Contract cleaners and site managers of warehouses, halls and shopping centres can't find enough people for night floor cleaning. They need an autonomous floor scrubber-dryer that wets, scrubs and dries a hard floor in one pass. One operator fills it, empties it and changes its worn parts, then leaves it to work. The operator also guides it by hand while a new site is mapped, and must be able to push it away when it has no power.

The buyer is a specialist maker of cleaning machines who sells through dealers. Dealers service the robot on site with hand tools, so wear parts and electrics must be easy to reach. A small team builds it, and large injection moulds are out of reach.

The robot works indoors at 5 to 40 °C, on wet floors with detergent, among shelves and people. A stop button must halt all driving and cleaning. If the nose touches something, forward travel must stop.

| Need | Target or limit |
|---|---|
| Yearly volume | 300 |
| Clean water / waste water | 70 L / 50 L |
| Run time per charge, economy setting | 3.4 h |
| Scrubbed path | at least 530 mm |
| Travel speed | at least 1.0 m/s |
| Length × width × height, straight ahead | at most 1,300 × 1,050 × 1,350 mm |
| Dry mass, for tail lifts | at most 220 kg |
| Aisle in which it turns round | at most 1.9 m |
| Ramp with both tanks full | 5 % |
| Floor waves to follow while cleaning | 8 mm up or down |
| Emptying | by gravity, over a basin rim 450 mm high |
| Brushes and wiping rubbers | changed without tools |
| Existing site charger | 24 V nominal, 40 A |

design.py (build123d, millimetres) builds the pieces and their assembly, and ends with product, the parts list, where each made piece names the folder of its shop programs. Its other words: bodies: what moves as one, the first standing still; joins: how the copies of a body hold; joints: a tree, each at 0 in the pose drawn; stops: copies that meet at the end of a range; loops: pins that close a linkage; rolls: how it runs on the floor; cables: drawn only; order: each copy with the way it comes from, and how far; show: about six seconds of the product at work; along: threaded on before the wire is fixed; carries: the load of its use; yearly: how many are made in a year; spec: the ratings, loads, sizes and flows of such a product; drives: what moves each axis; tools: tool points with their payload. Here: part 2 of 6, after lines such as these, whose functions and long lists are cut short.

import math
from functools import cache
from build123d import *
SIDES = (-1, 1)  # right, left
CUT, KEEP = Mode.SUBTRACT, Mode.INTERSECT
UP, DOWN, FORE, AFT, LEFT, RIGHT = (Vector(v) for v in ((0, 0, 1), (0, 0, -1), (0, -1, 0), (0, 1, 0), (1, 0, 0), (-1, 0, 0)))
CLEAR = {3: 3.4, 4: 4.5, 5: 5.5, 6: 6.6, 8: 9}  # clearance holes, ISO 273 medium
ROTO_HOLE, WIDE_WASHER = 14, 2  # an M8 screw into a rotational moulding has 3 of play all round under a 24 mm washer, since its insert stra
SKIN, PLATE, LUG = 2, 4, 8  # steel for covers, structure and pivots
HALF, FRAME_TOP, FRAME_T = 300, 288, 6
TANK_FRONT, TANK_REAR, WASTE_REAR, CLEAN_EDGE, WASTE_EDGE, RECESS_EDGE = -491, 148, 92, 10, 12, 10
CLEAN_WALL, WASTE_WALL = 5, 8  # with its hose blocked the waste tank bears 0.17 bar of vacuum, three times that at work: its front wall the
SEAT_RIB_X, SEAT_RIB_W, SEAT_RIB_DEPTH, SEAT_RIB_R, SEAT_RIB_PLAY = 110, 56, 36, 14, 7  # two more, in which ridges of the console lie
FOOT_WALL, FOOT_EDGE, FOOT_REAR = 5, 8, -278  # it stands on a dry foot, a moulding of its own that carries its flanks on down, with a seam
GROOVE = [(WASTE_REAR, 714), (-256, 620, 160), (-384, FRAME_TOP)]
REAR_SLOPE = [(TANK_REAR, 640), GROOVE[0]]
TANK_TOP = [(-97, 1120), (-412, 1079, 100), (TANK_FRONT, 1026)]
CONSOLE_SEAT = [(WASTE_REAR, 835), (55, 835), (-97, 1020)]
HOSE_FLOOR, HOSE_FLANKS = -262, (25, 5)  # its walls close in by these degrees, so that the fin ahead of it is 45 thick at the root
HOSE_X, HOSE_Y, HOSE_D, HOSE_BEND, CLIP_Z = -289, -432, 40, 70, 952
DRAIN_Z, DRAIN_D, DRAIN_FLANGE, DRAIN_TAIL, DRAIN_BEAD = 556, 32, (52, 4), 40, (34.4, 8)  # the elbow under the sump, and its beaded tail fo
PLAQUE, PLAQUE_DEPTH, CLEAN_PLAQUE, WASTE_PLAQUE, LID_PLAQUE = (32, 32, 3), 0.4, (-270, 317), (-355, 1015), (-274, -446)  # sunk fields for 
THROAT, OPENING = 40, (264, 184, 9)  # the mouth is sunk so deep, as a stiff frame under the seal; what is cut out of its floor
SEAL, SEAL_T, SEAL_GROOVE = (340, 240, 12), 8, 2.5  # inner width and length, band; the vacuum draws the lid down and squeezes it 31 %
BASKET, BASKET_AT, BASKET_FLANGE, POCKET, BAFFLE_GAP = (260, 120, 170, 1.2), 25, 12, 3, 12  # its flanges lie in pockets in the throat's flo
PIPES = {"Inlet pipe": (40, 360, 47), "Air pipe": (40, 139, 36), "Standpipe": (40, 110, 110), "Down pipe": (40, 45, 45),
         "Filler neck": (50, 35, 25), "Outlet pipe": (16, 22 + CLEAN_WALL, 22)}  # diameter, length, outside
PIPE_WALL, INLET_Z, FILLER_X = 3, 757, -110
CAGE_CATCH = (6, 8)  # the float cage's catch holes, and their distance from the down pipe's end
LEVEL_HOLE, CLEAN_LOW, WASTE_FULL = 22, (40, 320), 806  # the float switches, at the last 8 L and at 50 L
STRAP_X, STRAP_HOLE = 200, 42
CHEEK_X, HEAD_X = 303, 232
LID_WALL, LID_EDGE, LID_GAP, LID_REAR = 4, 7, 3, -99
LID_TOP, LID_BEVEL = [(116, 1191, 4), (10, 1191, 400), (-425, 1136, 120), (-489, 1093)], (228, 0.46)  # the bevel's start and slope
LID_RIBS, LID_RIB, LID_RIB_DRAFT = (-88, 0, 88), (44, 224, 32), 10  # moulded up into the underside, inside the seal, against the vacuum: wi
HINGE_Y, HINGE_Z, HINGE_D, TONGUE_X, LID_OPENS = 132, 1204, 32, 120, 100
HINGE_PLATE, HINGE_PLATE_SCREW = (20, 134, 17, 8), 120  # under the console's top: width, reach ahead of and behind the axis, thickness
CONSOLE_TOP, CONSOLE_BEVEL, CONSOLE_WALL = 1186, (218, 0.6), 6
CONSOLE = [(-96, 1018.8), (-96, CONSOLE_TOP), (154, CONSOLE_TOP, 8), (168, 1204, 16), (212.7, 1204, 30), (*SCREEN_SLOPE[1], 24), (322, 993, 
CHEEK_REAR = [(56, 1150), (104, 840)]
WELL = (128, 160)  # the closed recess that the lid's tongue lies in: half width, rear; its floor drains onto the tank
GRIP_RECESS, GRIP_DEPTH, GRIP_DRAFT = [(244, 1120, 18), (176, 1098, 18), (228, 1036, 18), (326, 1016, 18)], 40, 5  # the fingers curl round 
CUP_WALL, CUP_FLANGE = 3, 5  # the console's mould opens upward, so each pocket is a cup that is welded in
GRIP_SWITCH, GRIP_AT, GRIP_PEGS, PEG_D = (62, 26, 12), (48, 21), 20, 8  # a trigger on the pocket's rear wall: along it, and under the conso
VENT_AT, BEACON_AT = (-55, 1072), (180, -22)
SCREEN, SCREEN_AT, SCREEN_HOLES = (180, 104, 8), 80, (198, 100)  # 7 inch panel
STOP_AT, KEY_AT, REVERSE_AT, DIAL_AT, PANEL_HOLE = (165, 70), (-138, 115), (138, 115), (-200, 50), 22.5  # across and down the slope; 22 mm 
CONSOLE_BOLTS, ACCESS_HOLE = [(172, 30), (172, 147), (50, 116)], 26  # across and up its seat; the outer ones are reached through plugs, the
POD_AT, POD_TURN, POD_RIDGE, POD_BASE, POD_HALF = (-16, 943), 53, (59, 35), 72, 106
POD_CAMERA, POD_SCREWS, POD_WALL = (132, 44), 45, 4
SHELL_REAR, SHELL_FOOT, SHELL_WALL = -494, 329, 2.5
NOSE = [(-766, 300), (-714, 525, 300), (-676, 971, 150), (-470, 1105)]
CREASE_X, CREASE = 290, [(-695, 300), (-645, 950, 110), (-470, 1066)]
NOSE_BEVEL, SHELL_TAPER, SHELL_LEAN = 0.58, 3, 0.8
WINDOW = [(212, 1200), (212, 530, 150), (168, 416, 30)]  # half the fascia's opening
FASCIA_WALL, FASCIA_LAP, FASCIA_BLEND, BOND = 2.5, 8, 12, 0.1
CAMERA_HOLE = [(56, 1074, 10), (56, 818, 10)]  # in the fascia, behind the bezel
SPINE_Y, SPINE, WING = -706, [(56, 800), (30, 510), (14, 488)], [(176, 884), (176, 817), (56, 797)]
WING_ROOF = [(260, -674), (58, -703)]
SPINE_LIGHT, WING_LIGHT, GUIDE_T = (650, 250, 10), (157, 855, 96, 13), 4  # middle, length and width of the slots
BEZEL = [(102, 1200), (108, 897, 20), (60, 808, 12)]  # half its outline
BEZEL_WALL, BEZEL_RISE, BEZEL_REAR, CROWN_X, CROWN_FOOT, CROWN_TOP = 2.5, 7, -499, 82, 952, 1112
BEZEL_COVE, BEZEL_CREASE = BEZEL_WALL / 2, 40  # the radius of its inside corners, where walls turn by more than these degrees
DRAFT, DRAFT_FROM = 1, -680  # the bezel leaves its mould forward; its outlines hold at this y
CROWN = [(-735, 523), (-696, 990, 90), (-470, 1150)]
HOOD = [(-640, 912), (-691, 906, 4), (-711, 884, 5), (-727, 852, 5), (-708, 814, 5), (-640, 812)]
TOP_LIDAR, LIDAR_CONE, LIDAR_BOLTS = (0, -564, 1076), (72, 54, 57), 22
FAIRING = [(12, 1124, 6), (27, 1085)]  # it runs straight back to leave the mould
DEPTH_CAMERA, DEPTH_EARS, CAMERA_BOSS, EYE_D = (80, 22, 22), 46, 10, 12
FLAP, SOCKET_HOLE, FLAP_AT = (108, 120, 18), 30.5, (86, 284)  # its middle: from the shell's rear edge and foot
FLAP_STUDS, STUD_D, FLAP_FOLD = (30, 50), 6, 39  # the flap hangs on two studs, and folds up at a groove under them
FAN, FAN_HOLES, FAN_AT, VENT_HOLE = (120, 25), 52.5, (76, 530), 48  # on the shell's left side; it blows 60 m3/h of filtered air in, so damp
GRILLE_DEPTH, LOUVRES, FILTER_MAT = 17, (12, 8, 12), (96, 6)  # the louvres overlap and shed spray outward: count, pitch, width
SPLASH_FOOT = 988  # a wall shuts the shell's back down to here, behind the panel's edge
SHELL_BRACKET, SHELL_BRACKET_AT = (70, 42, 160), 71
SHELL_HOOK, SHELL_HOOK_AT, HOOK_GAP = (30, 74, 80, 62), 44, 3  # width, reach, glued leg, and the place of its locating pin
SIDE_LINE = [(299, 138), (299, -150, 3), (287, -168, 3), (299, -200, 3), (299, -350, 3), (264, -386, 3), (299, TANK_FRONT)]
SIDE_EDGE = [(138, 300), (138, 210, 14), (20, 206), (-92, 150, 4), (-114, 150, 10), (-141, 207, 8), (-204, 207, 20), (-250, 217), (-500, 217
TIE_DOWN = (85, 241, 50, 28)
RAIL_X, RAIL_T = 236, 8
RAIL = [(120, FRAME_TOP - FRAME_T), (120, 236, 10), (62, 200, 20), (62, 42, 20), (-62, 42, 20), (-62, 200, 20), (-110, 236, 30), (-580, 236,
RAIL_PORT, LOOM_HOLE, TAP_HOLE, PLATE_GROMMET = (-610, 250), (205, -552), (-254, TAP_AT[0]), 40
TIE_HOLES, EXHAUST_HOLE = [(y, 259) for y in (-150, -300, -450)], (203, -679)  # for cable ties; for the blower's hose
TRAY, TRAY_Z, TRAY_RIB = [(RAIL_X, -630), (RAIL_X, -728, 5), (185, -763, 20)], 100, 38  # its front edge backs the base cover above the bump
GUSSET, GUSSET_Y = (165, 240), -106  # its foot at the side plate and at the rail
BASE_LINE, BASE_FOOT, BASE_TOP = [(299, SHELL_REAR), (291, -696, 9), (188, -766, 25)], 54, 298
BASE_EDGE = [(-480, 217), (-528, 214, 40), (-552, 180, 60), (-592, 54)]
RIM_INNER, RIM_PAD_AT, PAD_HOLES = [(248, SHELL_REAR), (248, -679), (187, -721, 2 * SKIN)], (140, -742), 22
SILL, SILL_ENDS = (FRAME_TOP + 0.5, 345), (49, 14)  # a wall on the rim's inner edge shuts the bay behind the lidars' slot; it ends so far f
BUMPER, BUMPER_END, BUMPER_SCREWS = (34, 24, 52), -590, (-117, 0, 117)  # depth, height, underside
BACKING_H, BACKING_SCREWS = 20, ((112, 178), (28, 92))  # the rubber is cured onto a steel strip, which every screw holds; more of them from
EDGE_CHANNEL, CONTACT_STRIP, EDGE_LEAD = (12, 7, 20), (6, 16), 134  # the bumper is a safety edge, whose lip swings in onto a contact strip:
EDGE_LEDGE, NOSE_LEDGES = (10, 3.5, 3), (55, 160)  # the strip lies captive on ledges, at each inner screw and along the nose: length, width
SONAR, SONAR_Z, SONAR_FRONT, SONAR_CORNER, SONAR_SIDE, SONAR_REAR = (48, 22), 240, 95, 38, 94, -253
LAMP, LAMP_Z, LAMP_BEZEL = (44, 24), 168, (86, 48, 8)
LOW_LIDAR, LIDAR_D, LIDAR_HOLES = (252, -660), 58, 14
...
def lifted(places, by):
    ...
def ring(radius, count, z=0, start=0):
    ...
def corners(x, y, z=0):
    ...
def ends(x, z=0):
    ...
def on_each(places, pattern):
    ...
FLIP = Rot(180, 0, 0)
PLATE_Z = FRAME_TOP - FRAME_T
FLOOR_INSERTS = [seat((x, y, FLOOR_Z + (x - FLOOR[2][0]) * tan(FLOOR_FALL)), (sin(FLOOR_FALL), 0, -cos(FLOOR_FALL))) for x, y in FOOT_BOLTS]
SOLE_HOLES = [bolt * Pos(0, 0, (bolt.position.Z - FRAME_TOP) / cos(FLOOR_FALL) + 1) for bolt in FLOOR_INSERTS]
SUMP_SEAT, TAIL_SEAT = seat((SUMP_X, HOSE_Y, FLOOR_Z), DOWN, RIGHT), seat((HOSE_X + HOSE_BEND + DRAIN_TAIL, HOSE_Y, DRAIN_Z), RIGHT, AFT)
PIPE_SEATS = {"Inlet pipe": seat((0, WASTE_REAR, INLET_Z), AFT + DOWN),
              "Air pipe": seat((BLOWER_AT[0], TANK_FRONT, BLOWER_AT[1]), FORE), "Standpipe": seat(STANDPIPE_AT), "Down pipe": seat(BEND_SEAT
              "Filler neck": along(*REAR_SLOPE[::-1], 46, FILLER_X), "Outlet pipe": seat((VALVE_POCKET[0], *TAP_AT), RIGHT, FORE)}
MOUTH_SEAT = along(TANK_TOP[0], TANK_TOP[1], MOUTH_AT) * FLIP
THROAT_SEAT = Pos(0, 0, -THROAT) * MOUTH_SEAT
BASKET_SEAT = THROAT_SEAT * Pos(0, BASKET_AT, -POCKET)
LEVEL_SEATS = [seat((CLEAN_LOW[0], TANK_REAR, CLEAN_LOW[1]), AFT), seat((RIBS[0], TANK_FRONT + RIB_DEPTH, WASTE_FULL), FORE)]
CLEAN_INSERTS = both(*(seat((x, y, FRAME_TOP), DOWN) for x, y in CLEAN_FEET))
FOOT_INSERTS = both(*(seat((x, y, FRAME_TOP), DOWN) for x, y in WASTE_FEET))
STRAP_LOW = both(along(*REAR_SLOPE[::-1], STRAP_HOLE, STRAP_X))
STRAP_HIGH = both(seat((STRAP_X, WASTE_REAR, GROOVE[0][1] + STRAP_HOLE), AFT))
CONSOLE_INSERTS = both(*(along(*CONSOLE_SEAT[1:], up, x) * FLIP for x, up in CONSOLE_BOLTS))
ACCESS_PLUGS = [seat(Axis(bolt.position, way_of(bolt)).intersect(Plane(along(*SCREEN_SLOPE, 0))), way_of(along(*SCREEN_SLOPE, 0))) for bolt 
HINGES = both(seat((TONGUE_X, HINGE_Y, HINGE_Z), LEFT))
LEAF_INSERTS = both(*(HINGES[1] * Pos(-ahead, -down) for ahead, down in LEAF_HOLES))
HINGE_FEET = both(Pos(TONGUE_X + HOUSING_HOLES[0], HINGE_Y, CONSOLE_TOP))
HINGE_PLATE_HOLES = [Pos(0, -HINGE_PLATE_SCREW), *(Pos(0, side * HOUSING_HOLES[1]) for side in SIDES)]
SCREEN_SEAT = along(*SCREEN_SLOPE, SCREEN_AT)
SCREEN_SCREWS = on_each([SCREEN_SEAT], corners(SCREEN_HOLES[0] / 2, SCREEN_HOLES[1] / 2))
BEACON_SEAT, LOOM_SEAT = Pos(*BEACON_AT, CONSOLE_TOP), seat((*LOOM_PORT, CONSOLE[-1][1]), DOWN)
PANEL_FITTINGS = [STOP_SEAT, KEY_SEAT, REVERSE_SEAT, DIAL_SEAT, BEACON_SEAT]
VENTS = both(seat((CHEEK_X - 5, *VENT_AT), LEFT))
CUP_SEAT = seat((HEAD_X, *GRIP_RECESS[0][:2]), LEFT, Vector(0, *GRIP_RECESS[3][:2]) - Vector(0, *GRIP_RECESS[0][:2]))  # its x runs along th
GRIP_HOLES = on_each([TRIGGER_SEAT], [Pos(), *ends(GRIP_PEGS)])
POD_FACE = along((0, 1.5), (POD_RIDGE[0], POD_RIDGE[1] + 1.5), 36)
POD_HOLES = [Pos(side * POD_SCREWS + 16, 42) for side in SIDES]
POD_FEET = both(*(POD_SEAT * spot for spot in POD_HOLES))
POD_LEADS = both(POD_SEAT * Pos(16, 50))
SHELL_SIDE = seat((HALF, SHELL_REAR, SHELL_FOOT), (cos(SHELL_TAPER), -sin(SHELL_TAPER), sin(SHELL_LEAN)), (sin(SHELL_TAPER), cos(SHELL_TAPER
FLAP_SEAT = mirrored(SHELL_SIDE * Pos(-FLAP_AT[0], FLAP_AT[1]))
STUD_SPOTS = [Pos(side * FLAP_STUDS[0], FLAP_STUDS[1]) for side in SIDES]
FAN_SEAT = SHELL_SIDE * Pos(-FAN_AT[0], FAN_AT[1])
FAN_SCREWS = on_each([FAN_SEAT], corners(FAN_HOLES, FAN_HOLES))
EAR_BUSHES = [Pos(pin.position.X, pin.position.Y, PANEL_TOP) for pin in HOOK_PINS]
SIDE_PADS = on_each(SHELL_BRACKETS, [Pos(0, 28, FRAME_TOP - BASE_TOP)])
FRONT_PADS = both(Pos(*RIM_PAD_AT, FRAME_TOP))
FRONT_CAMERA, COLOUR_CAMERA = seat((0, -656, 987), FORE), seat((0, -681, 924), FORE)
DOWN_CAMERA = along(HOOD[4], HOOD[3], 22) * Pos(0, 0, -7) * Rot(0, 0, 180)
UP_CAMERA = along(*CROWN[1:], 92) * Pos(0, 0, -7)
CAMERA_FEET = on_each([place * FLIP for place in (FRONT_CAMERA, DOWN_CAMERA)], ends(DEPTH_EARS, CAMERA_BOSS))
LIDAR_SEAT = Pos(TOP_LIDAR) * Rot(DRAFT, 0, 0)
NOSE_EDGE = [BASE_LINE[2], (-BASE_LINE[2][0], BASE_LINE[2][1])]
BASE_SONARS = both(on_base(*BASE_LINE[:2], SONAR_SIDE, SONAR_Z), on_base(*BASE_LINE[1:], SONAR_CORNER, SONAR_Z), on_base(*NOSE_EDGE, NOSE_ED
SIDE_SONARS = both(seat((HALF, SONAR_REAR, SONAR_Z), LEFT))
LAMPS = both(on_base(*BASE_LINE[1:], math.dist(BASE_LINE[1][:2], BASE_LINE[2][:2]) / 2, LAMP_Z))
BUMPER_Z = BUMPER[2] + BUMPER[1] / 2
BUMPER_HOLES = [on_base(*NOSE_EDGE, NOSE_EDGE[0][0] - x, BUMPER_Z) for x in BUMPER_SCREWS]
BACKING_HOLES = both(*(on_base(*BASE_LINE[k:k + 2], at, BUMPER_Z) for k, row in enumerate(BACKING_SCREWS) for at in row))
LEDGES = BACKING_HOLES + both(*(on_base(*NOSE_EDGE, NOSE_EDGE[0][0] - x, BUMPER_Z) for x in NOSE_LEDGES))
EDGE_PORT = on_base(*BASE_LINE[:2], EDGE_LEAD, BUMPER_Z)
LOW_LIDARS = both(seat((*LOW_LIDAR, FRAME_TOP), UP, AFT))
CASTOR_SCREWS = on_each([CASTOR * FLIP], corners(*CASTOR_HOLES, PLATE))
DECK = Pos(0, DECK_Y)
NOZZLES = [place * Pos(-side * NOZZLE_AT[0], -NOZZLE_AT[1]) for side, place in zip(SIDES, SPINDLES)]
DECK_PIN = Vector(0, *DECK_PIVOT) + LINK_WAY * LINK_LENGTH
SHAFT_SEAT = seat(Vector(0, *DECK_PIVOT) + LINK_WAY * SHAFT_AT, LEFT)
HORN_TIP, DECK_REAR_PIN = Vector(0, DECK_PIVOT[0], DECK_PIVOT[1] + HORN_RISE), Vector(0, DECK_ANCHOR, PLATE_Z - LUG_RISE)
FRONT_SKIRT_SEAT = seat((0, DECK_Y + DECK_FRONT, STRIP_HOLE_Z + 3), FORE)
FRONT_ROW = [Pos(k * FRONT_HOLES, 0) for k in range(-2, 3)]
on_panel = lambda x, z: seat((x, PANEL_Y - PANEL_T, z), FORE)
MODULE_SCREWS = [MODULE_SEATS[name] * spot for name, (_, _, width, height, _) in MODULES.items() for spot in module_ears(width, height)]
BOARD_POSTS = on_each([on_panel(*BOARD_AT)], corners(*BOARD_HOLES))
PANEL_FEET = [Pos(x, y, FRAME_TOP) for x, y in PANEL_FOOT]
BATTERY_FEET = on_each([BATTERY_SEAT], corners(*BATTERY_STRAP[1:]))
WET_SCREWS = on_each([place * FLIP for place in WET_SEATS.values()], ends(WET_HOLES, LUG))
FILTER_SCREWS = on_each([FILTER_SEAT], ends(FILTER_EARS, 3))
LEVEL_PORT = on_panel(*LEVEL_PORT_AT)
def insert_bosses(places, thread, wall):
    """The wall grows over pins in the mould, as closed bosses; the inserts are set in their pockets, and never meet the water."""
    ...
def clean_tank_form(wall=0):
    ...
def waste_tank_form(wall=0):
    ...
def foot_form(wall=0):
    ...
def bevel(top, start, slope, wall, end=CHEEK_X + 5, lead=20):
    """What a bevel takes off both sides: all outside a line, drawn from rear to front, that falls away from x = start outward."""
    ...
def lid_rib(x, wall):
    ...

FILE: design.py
@cache
def lid_form(wall=0):
    rim, r = beside(longer(TANK_TOP, 247, -17), -LID_GAP), HINGE_D / 2
    barrel = [(HINGE_Y + r, rim[0][1], 20), (HINGE_Y + r, HINGE_Z + r, 12), (HINGE_Y - r, HINGE_Z + r, 12)]
    with BuildPart() as lid:
        slab(side_view(inset([*barrel, *LID_TOP, *rim[:0:-1]], wall), wall - CHEEK_X), LEFT, 2 * (CHEEK_X - wall))
        for side in SIDES:
            block((side * (TONGUE_X - wall), side * 320), (LID_REAR - wall, 200), (1100, 1250), CUT)
        add([*bevel(LID_TOP[1:], *LID_BEVEL, wall), *(lid_rib(x, wall) for x in LID_RIBS)], mode=CUT)
        fillet(sharp_edges(lid.part.solid(), outside=False), 2 + wall)
        fillet(sharp_edges(lid.part.solid()), LID_EDGE - wall)
        if not wall:
            add(bevel(LID_TOP[1:], *LID_BEVEL, PLAQUE_DEPTH)[1] & Solid.extrude((Pos(*LID_PLAQUE, HINGE_Z) * pad(*PLAQUE)).face(), DOWN * 150), mode=CUT)
        insert_bosses(LEAF_INSERTS, 5, wall)
    return lid.part


@cache
def console_form(wall=0):
    with BuildPart() as ridges:
        for side in SIDES:
            section_ = pad(SEAT_RIB_W - 2 * (SEAT_RIB_PLAY + wall), 2 * (SEAT_RIB_DEPTH - SEAT_RIB_PLAY - wall), SEAT_RIB_R - wall)
            extrude(along(*CONSOLE_SEAT[1:], 120, side * SEAT_RIB_X) * Rot(90, 0, 0) * section_, 200, both=True)
        block((-HALF, HALF), (CONSOLE[0][0] + wall, WASTE_REAR), (CONSOLE[-1][1] + wall, 1100), KEEP)
    with BuildPart() as well:
        slab(top_view(inset(both_halves([(WELL[0], WELL[1], 12), (WELL[0], -130)]), -wall), 1080), UP, 150)
        split(bisect_by=Plane(MOUTH_SEAT).offset(-wall))
    with BuildPart() as console:
        slab(side_view(inset(CONSOLE, wall), wall - CHEEK_X), LEFT, 2 * (CHEEK_X - wall))
        add(ridges.part)
        corner = []
        for x, back in ((HEAD_X - wall, 70 + 0.45 * wall), (CHEEK_X + 10 - wall, -10 + 0.45 * wall)):
            line = longer([(y + back - 0.9 * wall, z) for y, z in CHEEK_REAR], 120, 60)
            corner.append(side_view([*line, (420, line[-1][1]), (420, line[0][1])], x))
        add([*pair(ruled(*corner)), *bevel([(100, CONSOLE_TOP), (-100, CONSOLE_TOP)], *CONSOLE_BEVEL, wall, lead=50), well.part], mode=CUT)
        soften(console, 9, wall)
        dish = Solid.make_cone(9 + 0.5 * wall, 15 + 0.5 * wall, 5.5, Plane((CHEEK_X - 5 - wall, *VENT_AT), z_dir=LEFT))
        add(pair(dish), mode=CUT)
    return console.part


def grip_outline(spread, z=0):
    """The hand pocket's edge, as seen from the cup's seat."""
    return CUP_SEAT.inverse() * side_view(inset(GRIP_RECESS, -spread), HEAD_X + z)


@cache
def pocket_form(wall=0):
    """The room for the fingers or, with a wall, the cup round it."""
    with BuildPart() as pocket:
        add(ruled(*(grip_outline(wall / cos(GRIP_DRAFT) + z * tan(GRIP_DRAFT), z) for z in (-GRIP_DEPTH - wall, SKIN))))
        fillet(pocket.edges().group_by(Axis.Z)[0], 5 + wall)
    return pocket.part


# ---------------------------------------------------------------- front shell and fascia: vacuum formed


def behind_nose(depth, half, foot=SHELL_FOOT - 20, top=1300, nose=NOSE):
    """All that lies behind the nose's line, moved in by depth."""
    line = longer(beside(nose, -depth), 60, 60)
    with BuildPart() as form:
        slab(side_view([*line, (line[-1][0], line[0][1])], -half), LEFT, 2 * half)
        block((-half, half), (-900, SHELL_REAR + 20), (foot, top), KEEP)
    return form.part


@cache
def shell_form(wall=0):
    with BuildPart() as shell:
        add(behind_nose(wall, HALF + 9))
        for side in both(SHELL_SIDE):
            split(bisect_by=Plane(side).offset(-wall), keep=Keep.BOTTOM)
        add(bevel(CREASE[::-1], CREASE_X, NOSE_BEVEL, wall, lead=150), mode=CUT)
        fillet([e for e in sharp_edges(shell.part.solid()) if e.center().Y < SHELL_REAR + 19 and e.center().Z > SHELL_FOOT - 19], 16 - wall)
    return shell.part


def blend(rise, wall):
    """Rounds the ridges of something that rises from the fascia."""
    solid = rise.part.solid()
    fillet([e for e in sharp_edges(solid) if e.center().Y < solid.bounding_box().max.Y - 1], FASCIA_BLEND - wall)


@cache
def fascia_form(wall=0):
    """The fascia's face, with the two wings and the spine that rise from it and the scoop at the spine's foot."""
    ramp = 0.3 * wall
    with BuildPart() as wing:
        add(ruled(*(front_view(inset(both_halves(WING), ramp - by), y + wall) for by, y in ((-2, SPINE_Y), (40, SPINE_Y + 36)))))
        slab(top_view(both_halves([(WING_ROOF[0][0], -600), *((x, y + wall) for x, y in WING_ROOF)])), UP, 1000, KEEP)
        blend(wing, wall)
    with BuildPart() as spine:
        add(ruled(*(front_view(inset(both_halves([(SPINE[0][0], SPINE[0][1] + 4), (33, 545)]), ramp - by), y + wall) for by, y in ((0, SPINE_Y), (36, SPINE_Y + 26)))))
        blend(spine, wall)
    with BuildPart() as fascia:
        add(behind_nose(SHELL_WALL + BOND + wall, 250))
        add([wing.part, spine.part])
        add(ruled(*(front_view(inset(both_halves([(39.4, 615), *SPINE[1:]]), -ramp - by), y + wall) for by, y in ((0, SPINE_Y), (52, SPINE_Y - 34)))), mode=CUT)
    return fascia.part


# ---------------------------------------------------------------- bezel and pods: injection moulded


def drafted(outline, by, front=-760, rear=-470):
    """A front view moved in by so much and drawn along y, narrowing forward."""
    return ruled(*(front_view(inset(outline, by + (DRAFT_FROM - y) * sin(DRAFT)), y) for y in (front, rear)))


def funnel(place, floor, mouth, depth, wall, shift=(0, 0)):
    """A recess that widens from its floor to its mouth, both (width, height, radius)."""
    grown = lambda width, height, r: pad(width + 2 * wall, height + 2 * wall, r + wall)
    with BuildPart() as recess:
        add(ruled(Pos(0, 0, -wall) * grown(*floor), Pos(*shift, depth - wall) * grown(*mouth)))
        fillet(recess.edges().group_by(Axis.Z)[0], BEZEL_COVE + wall)
    return place * recess.part


def cove(bezel, wall):
    """Rounds what becomes an inside corner of the moulding: the creases of its outside, or the ridges of the room inside its wall."""
    fascia = fascia_form(-BOND).solid()
    fillet([e for e in sharp_edges(bezel.part.solid(), bool(wall), BEZEL_CREASE) if (e @ 0.5).Y < BEZEL_REAR and not fascia.is_inside(e @ 0.5)], BEZEL_COVE)


@cache
def bezel_form(wall=0):
    """A low shield, a crown that runs down its middle with the lidar's seat on it, and the hood of the downward camera."""
    r, (width, high, _) = LIDAR_CONE[0] / 2 + 0.5, DEPTH_CAMERA
    with BuildPart() as shield:
        add(behind_nose(wall - BEZEL_RISE, 120, 790))
        add(drafted(both_halves(BEZEL), wall), mode=KEEP)
    with BuildPart() as crown:
        add(behind_nose(wall, 120, 900, nose=CROWN))
        add(bevel(CROWN[::-1], CROWN_X, 1, wall, end=125, lead=10), mode=CUT)
        fillet([e for e in sharp_edges(crown.part.solid()) if abs(abs(e.center().X) - CROWN_X) < 4], 8 - wall)
        add(drafted(both_halves([(BEZEL[0][0] - 2, CROWN_TOP), (BEZEL[1][0] - 5, CROWN_FOOT, 5)]), wall), mode=KEEP)
    with BuildPart() as hood:
        slab(side_view(inset(HOOD, wall), -110), LEFT, 220)
        slab(top_view(inset(both_halves([(99, -630), (97, -686), (59, -730)]), wall), 790), UP, 130, KEEP)
        add(drafted(both_halves(BEZEL), wall + 4), mode=KEEP)
    with BuildPart() as bezel:
        add([shield.part, crown.part, hood.part, drafted(both_halves(FAIRING), wall, TOP_LIDAR[1] + 10)])
        add(LIDAR_SEAT * Solid.make_cone(r + 2 - wall, r + 1 - wall, 23, Plane.XY.offset(-22 - wall)))
        add(LIDAR_SEAT * ruled(*(top_view(inset(both_halves([(r + 4 - by, -70), (r + 0.5 - by, r - by, r - 3 - by)]), -wall), z - wall) for by, z in ((0, 0), (9, LIDAR_CONE[2])))), mode=CUT)
        add(funnel(FRONT_CAMERA, (width + 20, high + 2, 5), (170, 44, 8), 46, wall), mode=CUT)
        add(funnel(COLOUR_CAMERA, (166, 22, 5), (192, 32, 7), 16, wall), mode=CUT)
        add(funnel(DOWN_CAMERA, (width + 20, high + 1, 4), (width + 26, high + 6, 5), 10, wall, (0, -3.2)), mode=CUT)
        add(UP_CAMERA * ruled(Pos(0, 0, -wall) * disc(32 + wall), Pos(0, -8, 14 - wall) * disc(62 + wall)), mode=CUT)
        cove(bezel, wall)
    return bezel.part

@cache
def pod_form(wall=0):
    """A wedge on the console's left cheek, with a well for each of its screws."""
    across, rise = POD_RIDGE
    facets = (((2 - POD_HALF, 0, 0), (-62, across, rise), (-88, POD_BASE, 0)), ((POD_HALF - 2, 0, 0), (96, POD_BASE, 0), (96, across, rise)))  # the lower end has no overhang
    with BuildPart() as pod:
        slab(side_view(inset([(0, -12), (0, 1.5), (across, rise + 1.5), (POD_BASE + 4, -12)], wall), -130), LEFT, 260)
        for a, b, c in facets:
            split(bisect_by=Plane(a, z_dir=(Vector(b) - Vector(a)).cross(Vector(c) - Vector(a))).offset(-wall), keep=Keep.BOTTOM)
        split(bisect_by=Plane.XY.offset(-wall / 8))
        fillet([e for e in pod.edges() if e.center().Z > 5], 5 - wall)
        add([place * Solid.make_cone(4 + 0.7 * wall, 4.8 + 0.7 * wall, 45, Plane.XY.offset(POD_WALL - 1.2 * wall)) for place in POD_HOLES], mode=CUT)
    return pod.part


# ---------------------------------------------------------------- tanks, lid and console


def pipe_hole(name):
    holes(lifted([PIPE_SEATS[name]], 24 * (name == "Inlet pipe")), PIPES[name][0], 58 if name == "Inlet pipe" else WASTE_WALL + 2)


def make_clean_tank():
    with BuildPart() as tank:
        add(clean_tank_form())
        add(clean_tank_form(CLEAN_WALL), mode=CUT)
        holes(LEVEL_SEATS[:1], LEVEL_HOLE, CLEAN_WALL + 2)
        for name in ("Filler neck", "Outlet pipe"):
            pipe_hole(name)
    return tank.part


def seal_band(spread=0):
    width, length, band = SEAL
    with BuildSketch() as sketch:
        RectangleRounded(width + 2 * (band + spread), length + 2 * (band + spread), 20 + band + spread)
        RectangleRounded(width - 2 * spread, length - 2 * spread, 20 - spread, mode=CUT)
    return sketch.sketch


def basket_pockets():
    width, length, _, _ = BASKET
    return pad(width + 2 * BASKET_FLANGE + 6, length + 6, 9)


def make_waste_tank():
    with BuildPart() as tank:
        add(waste_tank_form())
        add(waste_tank_form(WASTE_WALL), mode=CUT)
        cutouts(pad(*OPENING), [THROAT_SEAT], WASTE_WALL + 2)
        cutouts(basket_pockets(), lifted([BASKET_SEAT], POCKET), POCKET, above=4)
        cutouts(seal_band(), [MOUTH_SEAT], SEAL_GROOVE)
        holes([SUMP_SEAT], DRAIN_D, WASTE_WALL + 2)
        holes(LEVEL_SEATS[1:], LEVEL_HOLE, WASTE_WALL + 2)
        for name in ("Inlet pipe", "Air pipe"):
            pipe_hole(name)
    return tank.part


FOOT_HOLES = [(ROTO_HOLE, [place * FLIP for place in FLOOR_INSERTS]), (ACCESS_HOLE, SOLE_HOLES)]


def make_tank_foot():
    with BuildPart() as foot:
        add(foot_form())
        add(foot_form(FOOT_WALL), mode=CUT)
        for d, places in FOOT_HOLES:
            holes(places, d, FOOT_WALL + 4)
    return foot.part


def pipe(name, mitre=0):
    """A mitre of 45 degrees falls toward -y (1) or +y (-1), at the inner end."""
    d, length, outside = PIPES[name]
    spare = d * abs(mitre)
    with BuildPart() as tube:
        with BuildSketch(Plane.XY.offset(outside - length - spare)):
            Circle(d / 2)
            Circle(d / 2 - PIPE_WALL, mode=CUT)
        extrude(amount=length + spare)
        if mitre:
            split(bisect_by=Plane((0, 0, outside - length), z_dir=(0, -mitre, 1)))
    return tube.part


def make_inlet_pipe():
    return pipe("Inlet pipe")


def make_air_pipe():
    return pipe("Air pipe", 1)


CAGE_HOLES = both(seat((PIPES["Down pipe"][0] / 2, 0, PIPES["Down pipe"][2] - CAGE_CATCH[1]), LEFT))


def make_standpipe():  # it takes the blower's air from high in the tank, beside the throat and behind the basket's baffle
    return pipe("Standpipe", -1)


def make_down_pipe():
    with BuildPart() as tube:
        add(pipe("Down pipe"))
        holes(CAGE_HOLES, CAGE_CATCH[0], PIPE_WALL + 2)
    return tube.part


def make_outlet_pipe():
    return pipe("Outlet pipe")


def make_filler_neck():
    return pipe("Filler neck")


def make_tank_strap():
    corner = GROOVE[0]
    line = beside(longer([REAR_SLOPE[0], (*corner, 2 * SKIN), (corner[0], corner[1] + 60)], -32, 0), -SKIN / 2)
    with BuildPart() as strap:
        slab(side_view(strip(line, SKIN), -20), LEFT, 40)
        holes(lifted([Pos(-STRAP_X, 0) * place for place in (STRAP_LOW[1], STRAP_HIGH[1])], SKIN), ROTO_HOLE, SKIN + 1)
    return strap.part


def make_lid_seal():
    return plate(seal_band(0.4), SEAL_T)


COLLAR_BORE = PIPES["Air pipe"][0] - 2 * COLLAR_SQUEEZE[0]


def make_blower_seal():  # it lets the blower shake on its mounts
    return plate(disc(COLLAR_BORE + 2 * COLLAR), SEAL_T, (COLLAR_BORE, [Pos()]))


def make_basket():  # its front wall rises into the throat, as a baffle
    width, length, depth, t = BASKET
    x, y, floor, r = (width - t) / 2, length / 2 + 2.4, t / 2 - depth, 1.5 * t
    with BuildPart() as basket:
        slab(front_view(strip(both_halves([(width / 2 + BASKET_FLANGE, t / 2), (x, t / 2, r), (x, floor, r)]), t), -length / 2), AFT, length)
        slab(side_view(strip([(y, floor + 30), (y, floor, r), (-y, floor, r), (-y, THROAT + POCKET - BAFFLE_GAP)], t), 4 - x), LEFT, 2 * x - 8)
        with BuildSketch(Plane.XY.offset(floor)):
            with GridLocations(20, 52, 13, 2):
                SlotOverall(40, 4, rotation=90)
        extrude(amount=t, both=True, mode=CUT)
    return basket.part


CLIP_REACH, CLIP_WALL, CLIP_BORE, CLIP_STEM = HOSE_FLOOR - HOSE_X, 3, 36.1, 20


def clip_moulding():
    """Its jaws open 0.6 a side for the hose's neck."""
    with BuildSketch(Plane.XZ) as section:
        Rectangle(CLIP_STEM, CLIP_REACH, align=(Align.CENTER, Align.MIN))
        with Locations((0, CLIP_REACH)):
            Circle(CLIP_BORE / 2 + CLIP_WALL + 0.2)
            Circle(CLIP_BORE / 2, mode=CUT)
            add(profile(both_halves([(17.4, 0), (17.4, 6), (18.4, 9), (30, 9), (30, 30)])), mode=CUT)
    well = front_view(both_halves([(CLIP_STEM / 2 - CLIP_WALL, CLIP_REACH), (CLIP_STEM / 2 - CLIP_WALL, CLIP_WALL, 1)]))  # for the screw's head
    with BuildPart() as clip:
        extrude(section.sketch, 17, both=True, taper=0.6)
        extrude(well, 17, both=True, taper=-0.6, mode=CUT)
    return clip.part


def make_hose_clip():
    with BuildPart() as clip:
        add(clip_moulding())
        holes([Pos(0, 0, CLIP_WALL)], CLEAR[5], CLIP_WALL + 1)
    return clip.part


def make_lid():
    with BuildPart() as lid:
        add(lid_form())
        add(lid_form(LID_WALL), mode=CUT)
        holes(HINGES, 10, LID_WALL + 2)
    return lid.part


CONSOLE_HOLES = [(PANEL_HOLE, PANEL_FITTINGS), (30, [LOOM_SEAT]), (ROTO_HOLE, [place * FLIP for place in CONSOLE_INSERTS]), (CLEAR[5], on_each(HINGE_FEET, HINGE_PLATE_HOLES)),
                 (ACCESS_HOLE, ACCESS_PLUGS), (10, VENTS + POD_LEADS), (2.3, SCREEN_SCREWS + POD_FEET)]
CUP_WINDOW = inset(GRIP_RECESS, -CUP_WALL - 0.3)


def make_console():
    with BuildPart() as console:
        add(console_form())
        add(console_form(CONSOLE_WALL), mode=CUT)
        cutouts(pad(*SCREEN), [SCREEN_SEAT], CONSOLE_WALL + 2)
        for side in SIDES:
            slab(side_view(CUP_WINDOW, side * (HEAD_X + 1)), RIGHT * side, CONSOLE_WALL + 3, CUT)
        for d, places in CONSOLE_HOLES:
            holes(places, d, CONSOLE_WALL + 2)
    return console.part


def cup_moulding():
    with BuildPart() as cup:
        slab(grip_outline(CUP_WALL + CUP_FLANGE), UP, SKIN)
        add(pocket_form(CUP_WALL))
        add(pocket_form(), mode=CUT)
        fillet(cup.edges().group_by(Axis.Z)[-1], 0.5)
    return cup.part


@cache
def make_left_grip_cup():
    with BuildPart() as cup:
        add(cup_moulding())
        holes(GRIP_HOLES, PEG_D, CUP_WALL + 1)
    return cup.part


def make_right_grip_cup():
    return other_hand(make_left_grip_cup())


def make_hinge_plate():
    width, ahead, behind, thickness = HINGE_PLATE
    return plate(Pos(0, (behind - ahead) / 2) * pad(width, ahead + behind, 5), thickness, (5, HINGE_PLATE_HOLES))


POD_CAMERA_SEAT = POD_FACE * Pos(16, 0)
POD_DRILLINGS = [(3.2, lifted(POD_HOLES, POD_WALL)), (4, on_each([POD_CAMERA_SEAT], ends(POD_CAMERA[0] / 2 - 8)))]


def pod_moulding():
    x, y, _ = POD_CAMERA_SEAT.position
    with BuildPart() as pod:
        add(pod_form())
        add(pod_form(POD_WALL), mode=CUT)
        add(ruled(Pos(x, y + 1, 1) * pad(72, 23.4, 3.5), Pos(x, y + 1, 36) * pad(70.6, 22, 2.8)), mode=CUT)
    return pod.part


@cache
def make_left_pod():
    with BuildPart() as pod:
        add(pod_moulding())
        for d, places in POD_DRILLINGS:
            holes(places, d, POD_WALL + 1)
    return pod.part


def make_right_pod():
    return other_hand(make_left_pod())


# ---------------------------------------------------------------- front shell, fascia and bezel


SHELL_HOLES = [(SOCKET_HOLE, [FLAP_SEAT]), (STUD_D, on_each([FLAP_SEAT], STUD_SPOTS)), (CLEAR[4], FAN_SCREWS), (VENT_HOLE, on_each([FAN_SEAT], corners(VENT_HOLE / 2 + 2, VENT_HOLE / 2 + 2)))]


def make_front_shell():
    with BuildPart() as shell:
        add(shell_form())
        add(shell_form(SHELL_WALL), mode=CUT)
        block((-400, 400), (-900, SHELL_REAR), (SHELL_FOOT, 1300), KEEP)
        slab(front_view(both_halves(WINDOW), -800), AFT, 400, CUT)
        for d, places in SHELL_HOLES:
            holes(places, d, SHELL_WALL + 2)
    return shell.part


def make_vent_grille():
    count, pitch, width = LOUVRES
    screws = corners(FAN_HOLES, FAN_HOLES, GRILLE_DEPTH)
    with BuildPart() as grille:
        extrude(pad(FAN[0], FAN[0], 6), GRILLE_DEPTH)
        extrude(pad(FILTER_MAT[0], FILTER_MAT[0], 4), GRILLE_DEPTH, mode=CUT)
        with Locations((0, 0, (GRILLE_DEPTH + FILTER_MAT[1]) / 2)), GridLocations(0, pitch, 1, count):
            Box(FILTER_MAT[0] + 2, width, 1.2, rotation=(-45, 0, 0))
        holes(screws, CLEAR[4], GRILLE_DEPTH)
        holes(screws, 8.5, GRILLE_DEPTH - SKIN)
    return grille.part


def make_filter_mat():
    return plate(pad(FILTER_MAT[0], FILTER_MAT[0], 4), FILTER_MAT[1])


def make_splash_wall():
    with BuildPart() as room:
        add(shell_form(SHELL_WALL + BOND))
        add(drafted(FASCIA_EDGE, -6) - behind_nose(SHELL_WALL + FASCIA_WALL + 2 * BOND, HALF), mode=CUT)
        block((-HALF, HALF), (SHELL_REAR - SKIN, SHELL_REAR), (SPLASH_FOOT, 1200), KEEP)
    with BuildPart() as wall:
        slab(room.faces().sort_by(Axis.Y)[0], AFT, SKIN)
    return wall.part


FASCIA_EDGE = inset(both_halves(WINDOW), -FASCIA_LAP)
LIGHT_SLOTS = [(0, SPINE_LIGHT[0], *SPINE_LIGHT[1:], 90), *((side * WING_LIGHT[0], *WING_LIGHT[1:], 0) for side in SIDES)]


def make_fascia():
    with BuildPart() as fascia:
        add(fascia_form())
        add(fascia_form(FASCIA_WALL), mode=CUT)
        block((-400, 400), (-900, SHELL_REAR), (SHELL_FOOT, 1300), KEEP)
        slab(front_view(FASCIA_EDGE, -800), AFT, 400, KEEP)
        slab(front_view(both_halves(CAMERA_HOLE), -800), AFT, 400, CUT)
        for x, z, length, width, turn in LIGHT_SLOTS:
            cutouts(oval(length, width), [seat((x, -720, z), FORE) * Rot(0, 0, turn)], 50)
    return fascia.part


def light_guide(length, width):
    with BuildPart() as guide:
        extrude(oval(length + 2, width + 8), GUIDE_T)
    return guide.part


def make_spine_light_guide():
    return light_guide(*SPINE_LIGHT[1:])


def make_wing_light_guide():
    return light_guide(*WING_LIGHT[2:])


LIDAR_SCREWS = on_each([LIDAR_SEAT], ends(LIDAR_BOLTS))
BEZEL_HOLES = [(EYE_D + 0.5, [COLOUR_CAMERA, UP_CAMERA]), (12, [LIDAR_SEAT]), (CLEAR[4], LIDAR_SCREWS)]


@cache
def bezel_moulding():
    width, high, _ = DEPTH_CAMERA
    with BuildPart() as bezel:
        add(bezel_form())
        add([bezel_form(BEZEL_WALL), fascia_form(-BOND)], mode=CUT)
        block((-150, 150), (BEZEL_REAR, -400), (700, 1300), CUT)
        for place in CAMERA_FEET:  # bosses that run with the pull
            rise = 1.2 * way_of(place).Z * (CAMERA_BOSS - 1)
            add(place * ruled(Pos(0, rise / 2, 1 - CAMERA_BOSS) * pad(4.7, 6.4 + rise, 2.2), pad(4.3, 6, 2)))
        for place in (FRONT_CAMERA, DOWN_CAMERA):
            middle = (place * Pos(0, 0, -BEZEL_WALL / 2)).position
            cutouts(pad(width + 0.6, high + 0.6, 2.5), [seat(middle, FORE)], 9, above=9)
    return bezel.part


def make_bezel():
    with BuildPart() as bezel:
        add(bezel_moulding())
        for d, places in BEZEL_HOLES:
            holes(places, d, BEZEL_WALL + 1)
        holes(CAMERA_FEET, 1.8, 7.5)
    return bezel.part


def make_bezel_cap():
    with BuildPart() as rear:
        add(bezel_form())
        add(fascia_form(-1.5), mode=CUT)
        split(bisect_by=Plane((0, BEZEL_REAR, 0), z_dir=AFT), keep=Keep.BOTTOM)
    with BuildPart() as cap:
        slab(rear.faces().sort_by(Axis.Y)[-1], AFT, SKIN)
    return cap.part


def make_shell_bracket():
    length, foot, height = SHELL_BRACKET
    with BuildPart() as bracket:
        slab(side_view(strip(beside([(foot, 0), (0, 0, 2 * PLATE), (height * sin(SHELL_LEAN), height)], -PLATE / 2), PLATE), -length / 2), LEFT, length)
        holes(on_each([Pos(0, 28, PLATE)], ends(PAD_HOLES)), 4, PLATE + 1)
    return bracket.part


def make_shell_hook():  # bonded in a jig; its pin drops into a bush in the panel's ear, so the sensors come back to the same place
    width, reach, leg, pin = SHELL_HOOK
    with BuildPart() as hook:
        slab(side_view(strip(beside([(reach, 0), (0, 0, 2 * PLATE), (-leg * sin(SHELL_LEAN), -leg)], PLATE / 2), PLATE), -width / 2), LEFT, width)
        holes([Pos(0, pin)], 6, PLATE + 1)
    return hook.part


def flap_grooves():  # one to fold at, and one for a fingertip
    return [Solid.make_box(width, length, 3, Plane((-width / 2, y, 0))) for width, y, length in ((FLAP[0] + 4, FLAP_FOLD - 3, 6), (36, -FLAP[1] / 2 - 2, 14))]


def make_flap():
    with BuildPart() as flap:
        add(ruled(pad(*FLAP), Pos(0, 0, 5) * pad(FLAP[0] - 2, FLAP[1] - 2, FLAP[2] - 1)))
        add(Solid.make_cone(21.5, 21, 2.2), mode=CUT)  # room for the socket's flange
        turned([(7, 2.2), (7, -8), (9.6, -8), (10.3, -6), (10.3, 2.2)])  # plug
        cutouts(pad(54, 54, 4), [Pos(0, 0, 5)], 0.6)
        r = STUD_D / 2
        add([spot * turned_piece([(0, 0), (r, 0), (r, -SHELL_WALL), (r + 0.8, -SHELL_WALL), (r - 1, -8), (r - 1, -14), (0, -14)]) for spot in STUD_SPOTS])  # drawn through by their tails
        add(flap_grooves(), mode=CUT)
    return flap.part


# ---------------------------------------------------------------- frame and base


def plate(outline, thickness, *drillings):
    """A flat piece cut to its outline, with holes (diameter, places)."""
    with BuildPart() as flat:
        slab(outline, UP, thickness)
        for d, places in drillings:
            add([Solid.make_cylinder(d / 2, 2000, Plane((place.position.X, place.position.Y, -500))) for place in places], mode=CUT)
    return flat.part


def mortise():
    return pad(LUG + TENON[2], TENON[0] + TENON[2], 0.15)


def make_top_plate():
    edge = [*beside(SIDE_LINE, SKIN / 2), (292, TANK_FRONT - 5), *beside(BASE_LINE + NOSE_EDGE[1:], -7)[1:-1]]
    hangers = [Pos(side * (x - LUG / 2), y, PLATE_Z) for side in SIDES for x, y in ((LINK_X, DECK_PIVOT[0]), (LIFT_X, LIFT_PIVOT[0]))]
    return plate(top_view(both_halves(edge), PLATE_Z) - [place * mortise() for place in hangers], FRAME_T, (4, FILTER_SCREWS),
                 (ROTO_HOLE, CLEAN_INSERTS + FOOT_INSERTS), (6, PANEL_FEET + BATTERY_FEET), (CLEAR[4], on_each(SIDE_PADS, ends(PAD_HOLES))),
                 (5, on_each(FRONT_PADS, ends(PAD_HOLES))), (CLEAR[4], on_each(LOW_LIDARS, ends(LIDAR_HOLES))), (PLATE_GROMMET, [*both(Pos(LOOM_HOLE)), Pos(EXHAUST_HOLE)]), (18, [Pos(TAP_HOLE)]))


def make_rail():
    axle = Pos(0, AXLE_Z)
    return plate(profile(RAIL), RAIL_T, (DRIVE_PILOT + 0.4, [axle]), (CLEAR[8], on_each([axle], corners(DRIVE_HOLES, DRIVE_HOLES))), (26, [Pos(RAIL_PORT)]), (10, [Pos(at) for at in TIE_HOLES]))


@cache
def make_left_side_plate():
    y, z, width, height = TIE_DOWN
    with BuildPart() as side:
        slab(top_view(strip(SIDE_LINE, SKIN), 140), UP, PLATE_Z - 140)
        slab(side_view(SIDE_EDGE, 250), LEFT, 60, KEEP)
        rod((250, 0, AXLE_Z), LEFT, WHEEL_D + 14, 60, CUT)
        cutouts(pad(width, height, 11), [seat((HALF, y, z), LEFT)], SKIN + 1)
        cutouts(oval(SONAR[0] + 0.3, SONAR[1] + 0.3), SIDE_SONARS[1:], SKIN + 1)
    return side.part


def other_hand(part):
    with BuildPart() as twin:
        add(part.mirror(Plane.YZ))
    return twin.part


def make_right_side_plate():
    return other_hand(make_left_side_plate())


def make_castor_tray():
    return plate(top_view(both_halves(TRAY), TRAY_Z), LUG, (8, CASTOR_SCREWS), (CLEAR[4], WET_SCREWS), (PLATE_GROMMET, [Pos(EXHAUST_HOLE)]))


def make_tray_rib():
    return plate(profile(both_halves([(RAIL_X, 0), (RAIL_X, TRAY_RIB)])), LUG)


def make_side_gusset():
    inner, outer = RAIL_X + RAIL_T, HALF - SKIN
    return plate(profile([(inner, PLATE_Z), (outer, PLATE_Z), (outer, GUSSET[0]), (outer - 12, GUSSET[0]), (inner, GUSSET[1])]), PLATE)


def post(y, low, high, half, foot, tenon=True):
    """The outline of a hanger or tower: round about its last pivot at low, square where it is welded on at high."""
    way = math.copysign(1, high - low)
    tab = [(TENON[0] / 2, high), (TENON[0] / 2, high + way * TENON[1])] if tenon else []
    return Pos(y, 0) * profile(both_halves([(half, low - way * half, half - 2), (foot, high), *tab]))


def make_deck_hanger():
    y, z = DECK_PIVOT
    return plate(post(y, z, PLATE_Z, 17, 30), LUG, (8, [Pos(y, z), Pos(y, z + LINK_RISE)]))


def make_lift_hanger():
    return plate(post(*LIFT_PIVOT, PLATE_Z, 16, 30), LUG, (8, [Pos(LIFT_PIVOT)]))


def make_actuator_lug():
    return plate(post(0, 0, LUG_RISE, 11, 12, tenon=False), PLATE, (PIN_HOLE, [Pos()]))


def make_float_lug():
    with BuildPart() as lug:
        slab(profile(both_halves([(FLOAT / 2 + 11, -11, 9), (FLOAT / 2 + 12, LUG_RISE)])), UP, PLATE)
        cutouts(oval(FLOAT + 6, 6.6), [Pos(0, 0, PLATE)], PLATE + 1)
    return lug.part


def make_rim_pad():
    return plate(pad(2 * PAD_HOLES + 22, 22, 3), LUG, (CLEAR[6], ends(PAD_HOLES)))


def make_base_cover():
    with BuildPart() as cover:
        slab(top_view(strip(both_halves(BASE_LINE), SKIN), BASE_FOOT), UP, BASE_TOP - SKIN - BASE_FOOT)
        slab(side_view([*longer(BASE_EDGE, 0, 10), (-480, 40)], -320), LEFT, 640, CUT)
        cutouts(oval(SONAR[0] + 0.3, SONAR[1] + 0.3), BASE_SONARS, SKIN + 1)
        cutouts(pad(LAMP_BEZEL[0] + 0.6, LAMP_BEZEL[1] + 0.6, LAMP_BEZEL[2]), LAMPS, SKIN + 1)
        holes(BUMPER_HOLES, CLEAR[4], SKIN + 1)
        holes(BACKING_HOLES, CLEAR[6], SKIN + 1)
        holes([EDGE_PORT], 10, SKIN + 1)
    return cover.part


def make_base_rim():
    outline = [*beside(both_halves(BASE_LINE), SKIN / 2), *both_halves(RIM_INNER)[::-1]]
    return plate(top_view(outline, BASE_TOP - SKIN), SKIN, (CLEAR[5], on_each(SIDE_PADS + FRONT_PADS, ends(PAD_HOLES))), (LIDAR_D + 3, LOW_LIDARS))


def make_side_sill():
    rear, front = RIM_INNER[0][1], RIM_INNER[1][1] + SILL_ENDS[0]
    return plate(profile([(rear, SILL[0]), (rear, SILL[1], 4), (front, SILL[1], 4), (front, SILL[0])]), SKIN)


def make_front_sill():
    line = longer(beside(both_halves(RIM_INNER[1:]), -SKIN / 2), -SILL_ENDS[1], -SILL_ENDS[1])
    return plate(top_view(strip(line, SKIN), SILL[0]), SILL[1] - SILL[0])

BUMPER_LINE = both_halves([(BASE_LINE[1][0] + 8 * (BUMPER_END - BASE_LINE[1][1]) / (SHELL_REAR - BASE_LINE[1][1]), BUMPER_END), *BASE_LINE[1:]])


def in_bumper(start, width, short, z):
    """A band that follows the nose, so far ahead of the base cover and so much short of the bumper's ends."""
    line = longer(BUMPER_LINE, -short, -short)
    return top_view([*beside(line, SKIN / 2 + start), *beside(line, SKIN / 2 + start + width)[::-1]], z)


def bumper_form():
    depth, height, foot = BUMPER
    with BuildPart() as bumper:
        slab(in_bumper(0, depth - SKIN / 2, 0, foot), UP, height)
        outer = [e for e in bumper.edges() if e.bounding_box().size.Z < 0.01 and e.center().Y < BUMPER_END - 5 and not inside_base(e.center())]
        fillet(outer, 10)
        slab(in_bumper(*EDGE_CHANNEL[:2], 6, foot), UP, EDGE_CHANNEL[2], CUT)
        length, width, rise = EDGE_LEDGE
        with Locations([Pos(0, 0, (rise - height) / 2) * place for place in lifted(LEDGES, EDGE_CHANNEL[0])]):
            Box(length, rise, 2 * width)
    return bumper.part


def plugged_backing():
    """As it lies in the bumper's mould, with its screw holes stopped; the rubber lines the lead's hole."""
    with BuildPart() as backing:
        slab(in_bumper(0, PLATE, 4, BUMPER_Z - BACKING_H / 2), UP, BACKING_H)
        holes([EDGE_PORT * FLIP], 10, PLATE + 1)
    return backing.part


def make_bumper_backing():
    with BuildPart() as backing:
        add(plugged_backing())
        holes(lifted(BUMPER_HOLES, PLATE), CLEAR[4], PLATE + 1)
        holes(lifted(BACKING_HOLES, PLATE), 5, PLATE + 1)
    return backing.part


def make_bumper():
    with BuildPart() as bumper:
        add(bumper_form())
        add(plugged_backing(), mode=CUT)
        holes(lifted(BUMPER_HOLES, BUMPER[0]), 8, BUMPER[0])
        holes([EDGE_PORT * FLIP], CLEAR[4], EDGE_CHANNEL[0] + 1)
    return bumper.part


def make_contact_strip():
    return plate(in_bumper(EDGE_CHANNEL[0], CONTACT_STRIP[0], 9, BUMPER[2] + EDGE_LEDGE[2]), CONTACT_STRIP[1])


def inside_base(point):
    return top_view(both_halves(beside(BASE_LINE + NOSE_EDGE[1:], 8)[:-1]), point.Z).face().is_inside(point)


def lamp_dish(wall=0):
    width, height, r = LAMP_BEZEL
    return ruled(Pos(0, 0, -4 - wall) * pad(LAMP[0] + 12 + wall, LAMP[1] + 8 + wall, 9), Pos(0, 0, 0.1 - 1.5 * wall) * pad(width - 5 + wall, height - 5 + wall, r - 1))


def make_lamp_bezel():
    width, height, r = LAMP_BEZEL
    with BuildPart() as rim:
        cutouts(pad(width, height, r), [Pos()], SKIN, Mode.ADD, 0)
        cutouts(pad(width + 10, height + 12, r + 4), [Pos(0, 0, -SKIN)], SKIN, Mode.ADD, 0)
        add(lamp_dish(SKIN))
        add(lamp_dish(), mode=CUT)
        cutouts(oval(LAMP[0] + 0.3, LAMP[1] + 0.3), [Pos()], 7)
    return rim.part


def make_panel():
    y, z, top, r = PANEL_Y - PANEL_T / 2, FRAME_TOP + PANEL_T / 2, PANEL_TOP - PANEL_T / 2, 1.5 * PANEL_T
    mounts, room = on_each([on_panel(*BLOWER_AT)], ring(BLOWER_EARS, 3)), BLOWER_MOUNT[0] + 2 * PANEL_PLAY
    with BuildPart() as panel:
        slab(side_view(strip([(PANEL_Y - PANEL_EAR[1], top), (y, top, r), (y, z, r), (BATTERY_Y + BATTERY[1] / 2 + BATTERY_PLAY, z)], PANEL_T), -PANEL_HALF), LEFT, 2 * PANEL_HALF)
        block((PANEL_EAR[0] - PANEL_HALF, PANEL_HALF - PANEL_EAR[0]), (-600, PANEL_Y), (PANEL_TOP - 4 * PANEL_T, PANEL_TOP), CUT)
        for side in SIDES:  # room for the looms
            block((side * (LOOM_HOLE[0] - 25), side * 300), (-600, LOOM_HOLE[1] + 25), (FRAME_TOP, FRAME_TOP + PANEL_T), CUT)
        holes(EAR_BUSHES, BUSH_SEAT, PANEL_T + 1)
        holes(lifted(PANEL_FEET, PANEL_T), CLEAR[6], PANEL_T + 1)
        cutouts(Rot(0, 0, 90) * oval(*TIE_SLOT), [on_panel(x, z) for x, z in PANEL_TIES], PANEL_T + 1)
        cutouts(Pos(room / 2, 0) * oval(2 * room, room), mounts[:1], PANEL_T + 1)
        for d, places in ((4, MODULE_SCREWS), (3, BOARD_POSTS), (room, mounts[1:]), (PIPES["Air pipe"][0] + 2 * PANEL_PLAY, [on_panel(*BLOWER_AT)]), (16, [LEVEL_PORT])):
            holes(places, d, PANEL_T + 1)
    return panel.part


def make_battery_strap():
    width, x, y = BATTERY_STRAP
    side, top, r = BATTERY[0] / 2 + SKIN / 2 + BATTERY_PLAY, BATTERY[2] + BATTERY_PAD[2] - PAD_SQUEEZE + SKIN / 2, 1.5 * SKIN
    with BuildPart() as strap:
        slab(front_view(strip(both_halves([(x + 11, SKIN / 2), (side, SKIN / 2, r), (side, top, r)]), SKIN), -width / 2), AFT, width)
        holes(corners(x, y, SKIN), CLEAR[6], SKIN + 1)
    return strap.part


def make_battery_stop():  # the battery stands between this and the panel's foot
    return plate(Pos(0, BATTERY_Y - BATTERY[1] / 2 - BATTERY_PLAY - BATTERY_STOP[1] / 2, FRAME_TOP) * pad(*BATTERY_STOP, 2), LUG)


def make_io_board():
    return plate(pad(*BOARD[:2], BOARD_RADIUS), BOARD[2], (3.2, corners(*BOARD_HOLES)))


# ---------------------------------------------------------------- wheels


def keyway(bore, key, low, high):
    block((0, bore / 2 + key[3]), (-key[0] / 2, key[0] / 2), (low, high), CUT)


RIM = [(AXLE_D / 2, RIM_DISH[1] + 1), (AXLE_D / 2 + 1, RIM_DISH[1]), (RIM_DISH[0] / 2, RIM_DISH[1]), (RIM_DISH[0] / 2, 0), (RIM_D / 2, 0), (RIM_D / 2, WHEEL_W), (AXLE_D / 2, WHEEL_W)]
COVER_HOLES = ring(COVER_BOLTS, 8, WHEEL_W, 22.5)


CAP_SEAT = Pos(0, 0, COVER[0][1] + COVER_T)
CAP_HOLES = on_each([CAP_SEAT], ring(HUB_CAP[1], 6))
COVER_DRILLINGS = [(CLEAR[3], lifted(COVER_HOLES, COVER_T - WHEEL_W)), (HUB_CAP[2], [CAP_SEAT]), (1.7, CAP_HOLES)]
RAY = [Vector(r, 0, COVER[2][1] + (COVER[3][1] - COVER[2][1]) * (r - COVER[2][0]) / (COVER[3][0] - COVER[2][0]) + COVER_T + RAY_CUT[0] / 2 - RAY_CUT[1]) for r in COVER_RAYS[1:]]  # the cutter's centre


def make_wheel_rim():
    with BuildPart() as rim:
        turned(RIM)
        keyway(AXLE_D, AXLE_KEY, RIM_DISH[1], WHEEL_W)
        holes(COVER_HOLES, 3, 8)
        holes(COVER_HOLES, 2.5, 11)
    return rim.part


def make_tyre():
    with BuildPart() as tyre:
        turned([(RIM_D / 2, 0), (WHEEL_D / 2, 0, 6), (WHEEL_D / 2, WHEEL_W, 6), (RIM_D / 2, WHEEL_W)])
    return tyre.part


def make_wheel_cover():
    with BuildPart() as cover:
        turned([*COVER, *beside(COVER, COVER_T)[::-1]])
        for d, places in COVER_DRILLINGS:
            holes(places, d, COVER_T + 1)
        way = RAY[1] - RAY[0]
        groove = seat(RAY[0], way, AFT) * turned_piece([(0, -RAY_CUT[0] / 2), *((RAY_CUT[0] / 2, z, 0.49 * RAY_CUT[0]) for z in (-RAY_CUT[0] / 2, way.length + RAY_CUT[0] / 2)), (0, way.length + RAY_CUT[0] / 2)])
        add([groove.rotate(Axis.Z, 360 * k / COVER_RAYS[0]) for k in range(COVER_RAYS[0])], mode=CUT)
    return cover.part


def make_hub_cap():
    return plate(disc(HUB_CAP[0]), COVER_T, (2.4, CAP_HOLES))


# ---------------------------------------------------------------- scrub deck


def make_deck_plate():
    z, front = DECK_TOP - DECK_T / 2, DECK_FRONT + DECK_T / 2
    ear = KNOB_AT[1] + 16
    with BuildSketch() as plan:
        add(profile(both_halves([(DECK_HALF, ear, 10), (DECK_HALF, -ear, 10), (120, -ear), (120, DECK_FRONT + 32, 12), (DECK_HALF + 3, DECK_FRONT + 32, 6), (DECK_HALF + 3, DECK_FRONT - 5)])))
        with Locations(*ends(DECK_LOBE[0]), Pos(BRUSH_AT[1])):
            Circle(DECK_LOBE[1])
        add(profile(both_halves([(*DECK_NOTCH, 6), (DECK_NOTCH[0], 210)])), mode=CUT)
        add(profile(both_halves([(DECK_HALF, 210), (DECK_HALF, -180), (400, -180), (400, 220)])), mode=CUT)
    with BuildPart() as deck:
        slab(side_view(strip([(210, z), (front, z, 1.5 * DECK_T), (front, FRONT_SKIRT[1] - 4)], DECK_T), -320), LEFT, 640)
        slab(plan.sketch, UP, DECK_TOP, KEEP)
        spindles = [Pos(*at, DECK_TOP) for at in BRUSH_AT]
        holes(spindles, SPINDLE_PILOT + 0.4, DECK_T + 1)
        holes(on_each(spindles, ring(SPINDLE_BOLTS, 4, start=45)), CLEAR[6], DECK_T + 1)
        holes(on_each([DECK.inverse()], NOZZLES), 10, DECK_T + 1)
        cutouts(mortise(), both(Pos(LINK_X - LUG / 2, DECK_PIN.Y - DECK_Y, DECK_TOP)), DECK_T + 1)
        holes(corners(*KNOB_AT, DECK_TOP), 6, DECK_T + 1)
        holes(on_each([DECK.inverse() * FRONT_SKIRT_SEAT], FRONT_ROW), 5, DECK_T + 1)
    return deck.part


def make_deck_tower():
    return plate(post(DECK_PIN.Y, DECK_PIN.Z + LINK_RISE, DECK_TOP, 16, 30), LUG, (8, [Pos(DECK_PIN.Y, DECK_PIN.Z + rise) for rise in (0, LINK_RISE)]))


def make_deck_arm():
    return plate(lever((0, 0, 14), (SHAFT_AT, 0, 21), (LINK_LENGTH, 0, 14)), LUG, (BUSH_SEAT, [Pos(), Pos(LINK_LENGTH, 0)]), (SHAFT_D + 0.3, [Pos(SHAFT_AT, 0)]))


def make_deck_link():
    return plate(lever((0, 0, 14), (LINK_LENGTH, 0, 14)), LUG, (BUSH_SEAT, [Pos(), Pos(LINK_LENGTH, 0)]))


def make_horn():
    tip = HORN_TIP - SHAFT_SEAT.position
    return plate(lever((0, 0, 22), (tip.Y + HORN_KNEE[0], tip.Z - HORN_KNEE[1], 12), (tip.Y, tip.Z, 11)), PLATE, (SHAFT_D + 0.3, [Pos()]), (PIN_HOLE, [Pos(tip.Y, tip.Z)]))


SHAFT_HALF = LINK_X + BUSH_GAP + LUG


def make_cross_shaft():
    with BuildPart() as shaft:
        Cylinder(SHAFT_D / 2, 2 * SHAFT_HALF)
    return shaft.part


HUB = [(SPINDLE_D / 2, 0), (HUB_D / 2 - 1, 0), (HUB_D / 2, 1), (HUB_D / 2, HUB_SPIGOT), (HUB_FLANGE[0] / 2, HUB_SPIGOT), (HUB_FLANGE[0] / 2, HUB_SPIGOT + HUB_FLANGE[1]),
       (HUB_D / 2, HUB_SPIGOT + HUB_FLANGE[1]), (HUB_D / 2, HUB_H), (SPINDLE_D / 2 + 0.5, HUB_H), (SPINDLE_D / 2, HUB_H - 0.5)]
FLANGE_TOP, KEYHOLES = HUB_SPIGOT + HUB_FLANGE[1], (60, 180, 300)
LUG_SEATS = [spot for side in SIDES for spot in ring(BRUSH_LUGS, 3, FLANGE_TOP, KEYHOLES[0] + side * KEYHOLE[2])]
PLUNGER_HOLES = ring(PLUNGER_AT, 3, FLANGE_TOP)


def keyhole(at):
    entry, slot, turn = KEYHOLE
    with BuildSketch() as sketch:
        SlotArc(CenterArc((0, 0), BRUSH_LUGS, at - turn, 2 * turn), slot)
        with PolarLocations(BRUSH_LUGS, 1, at):
            Circle(entry / 2)
    return sketch.sketch
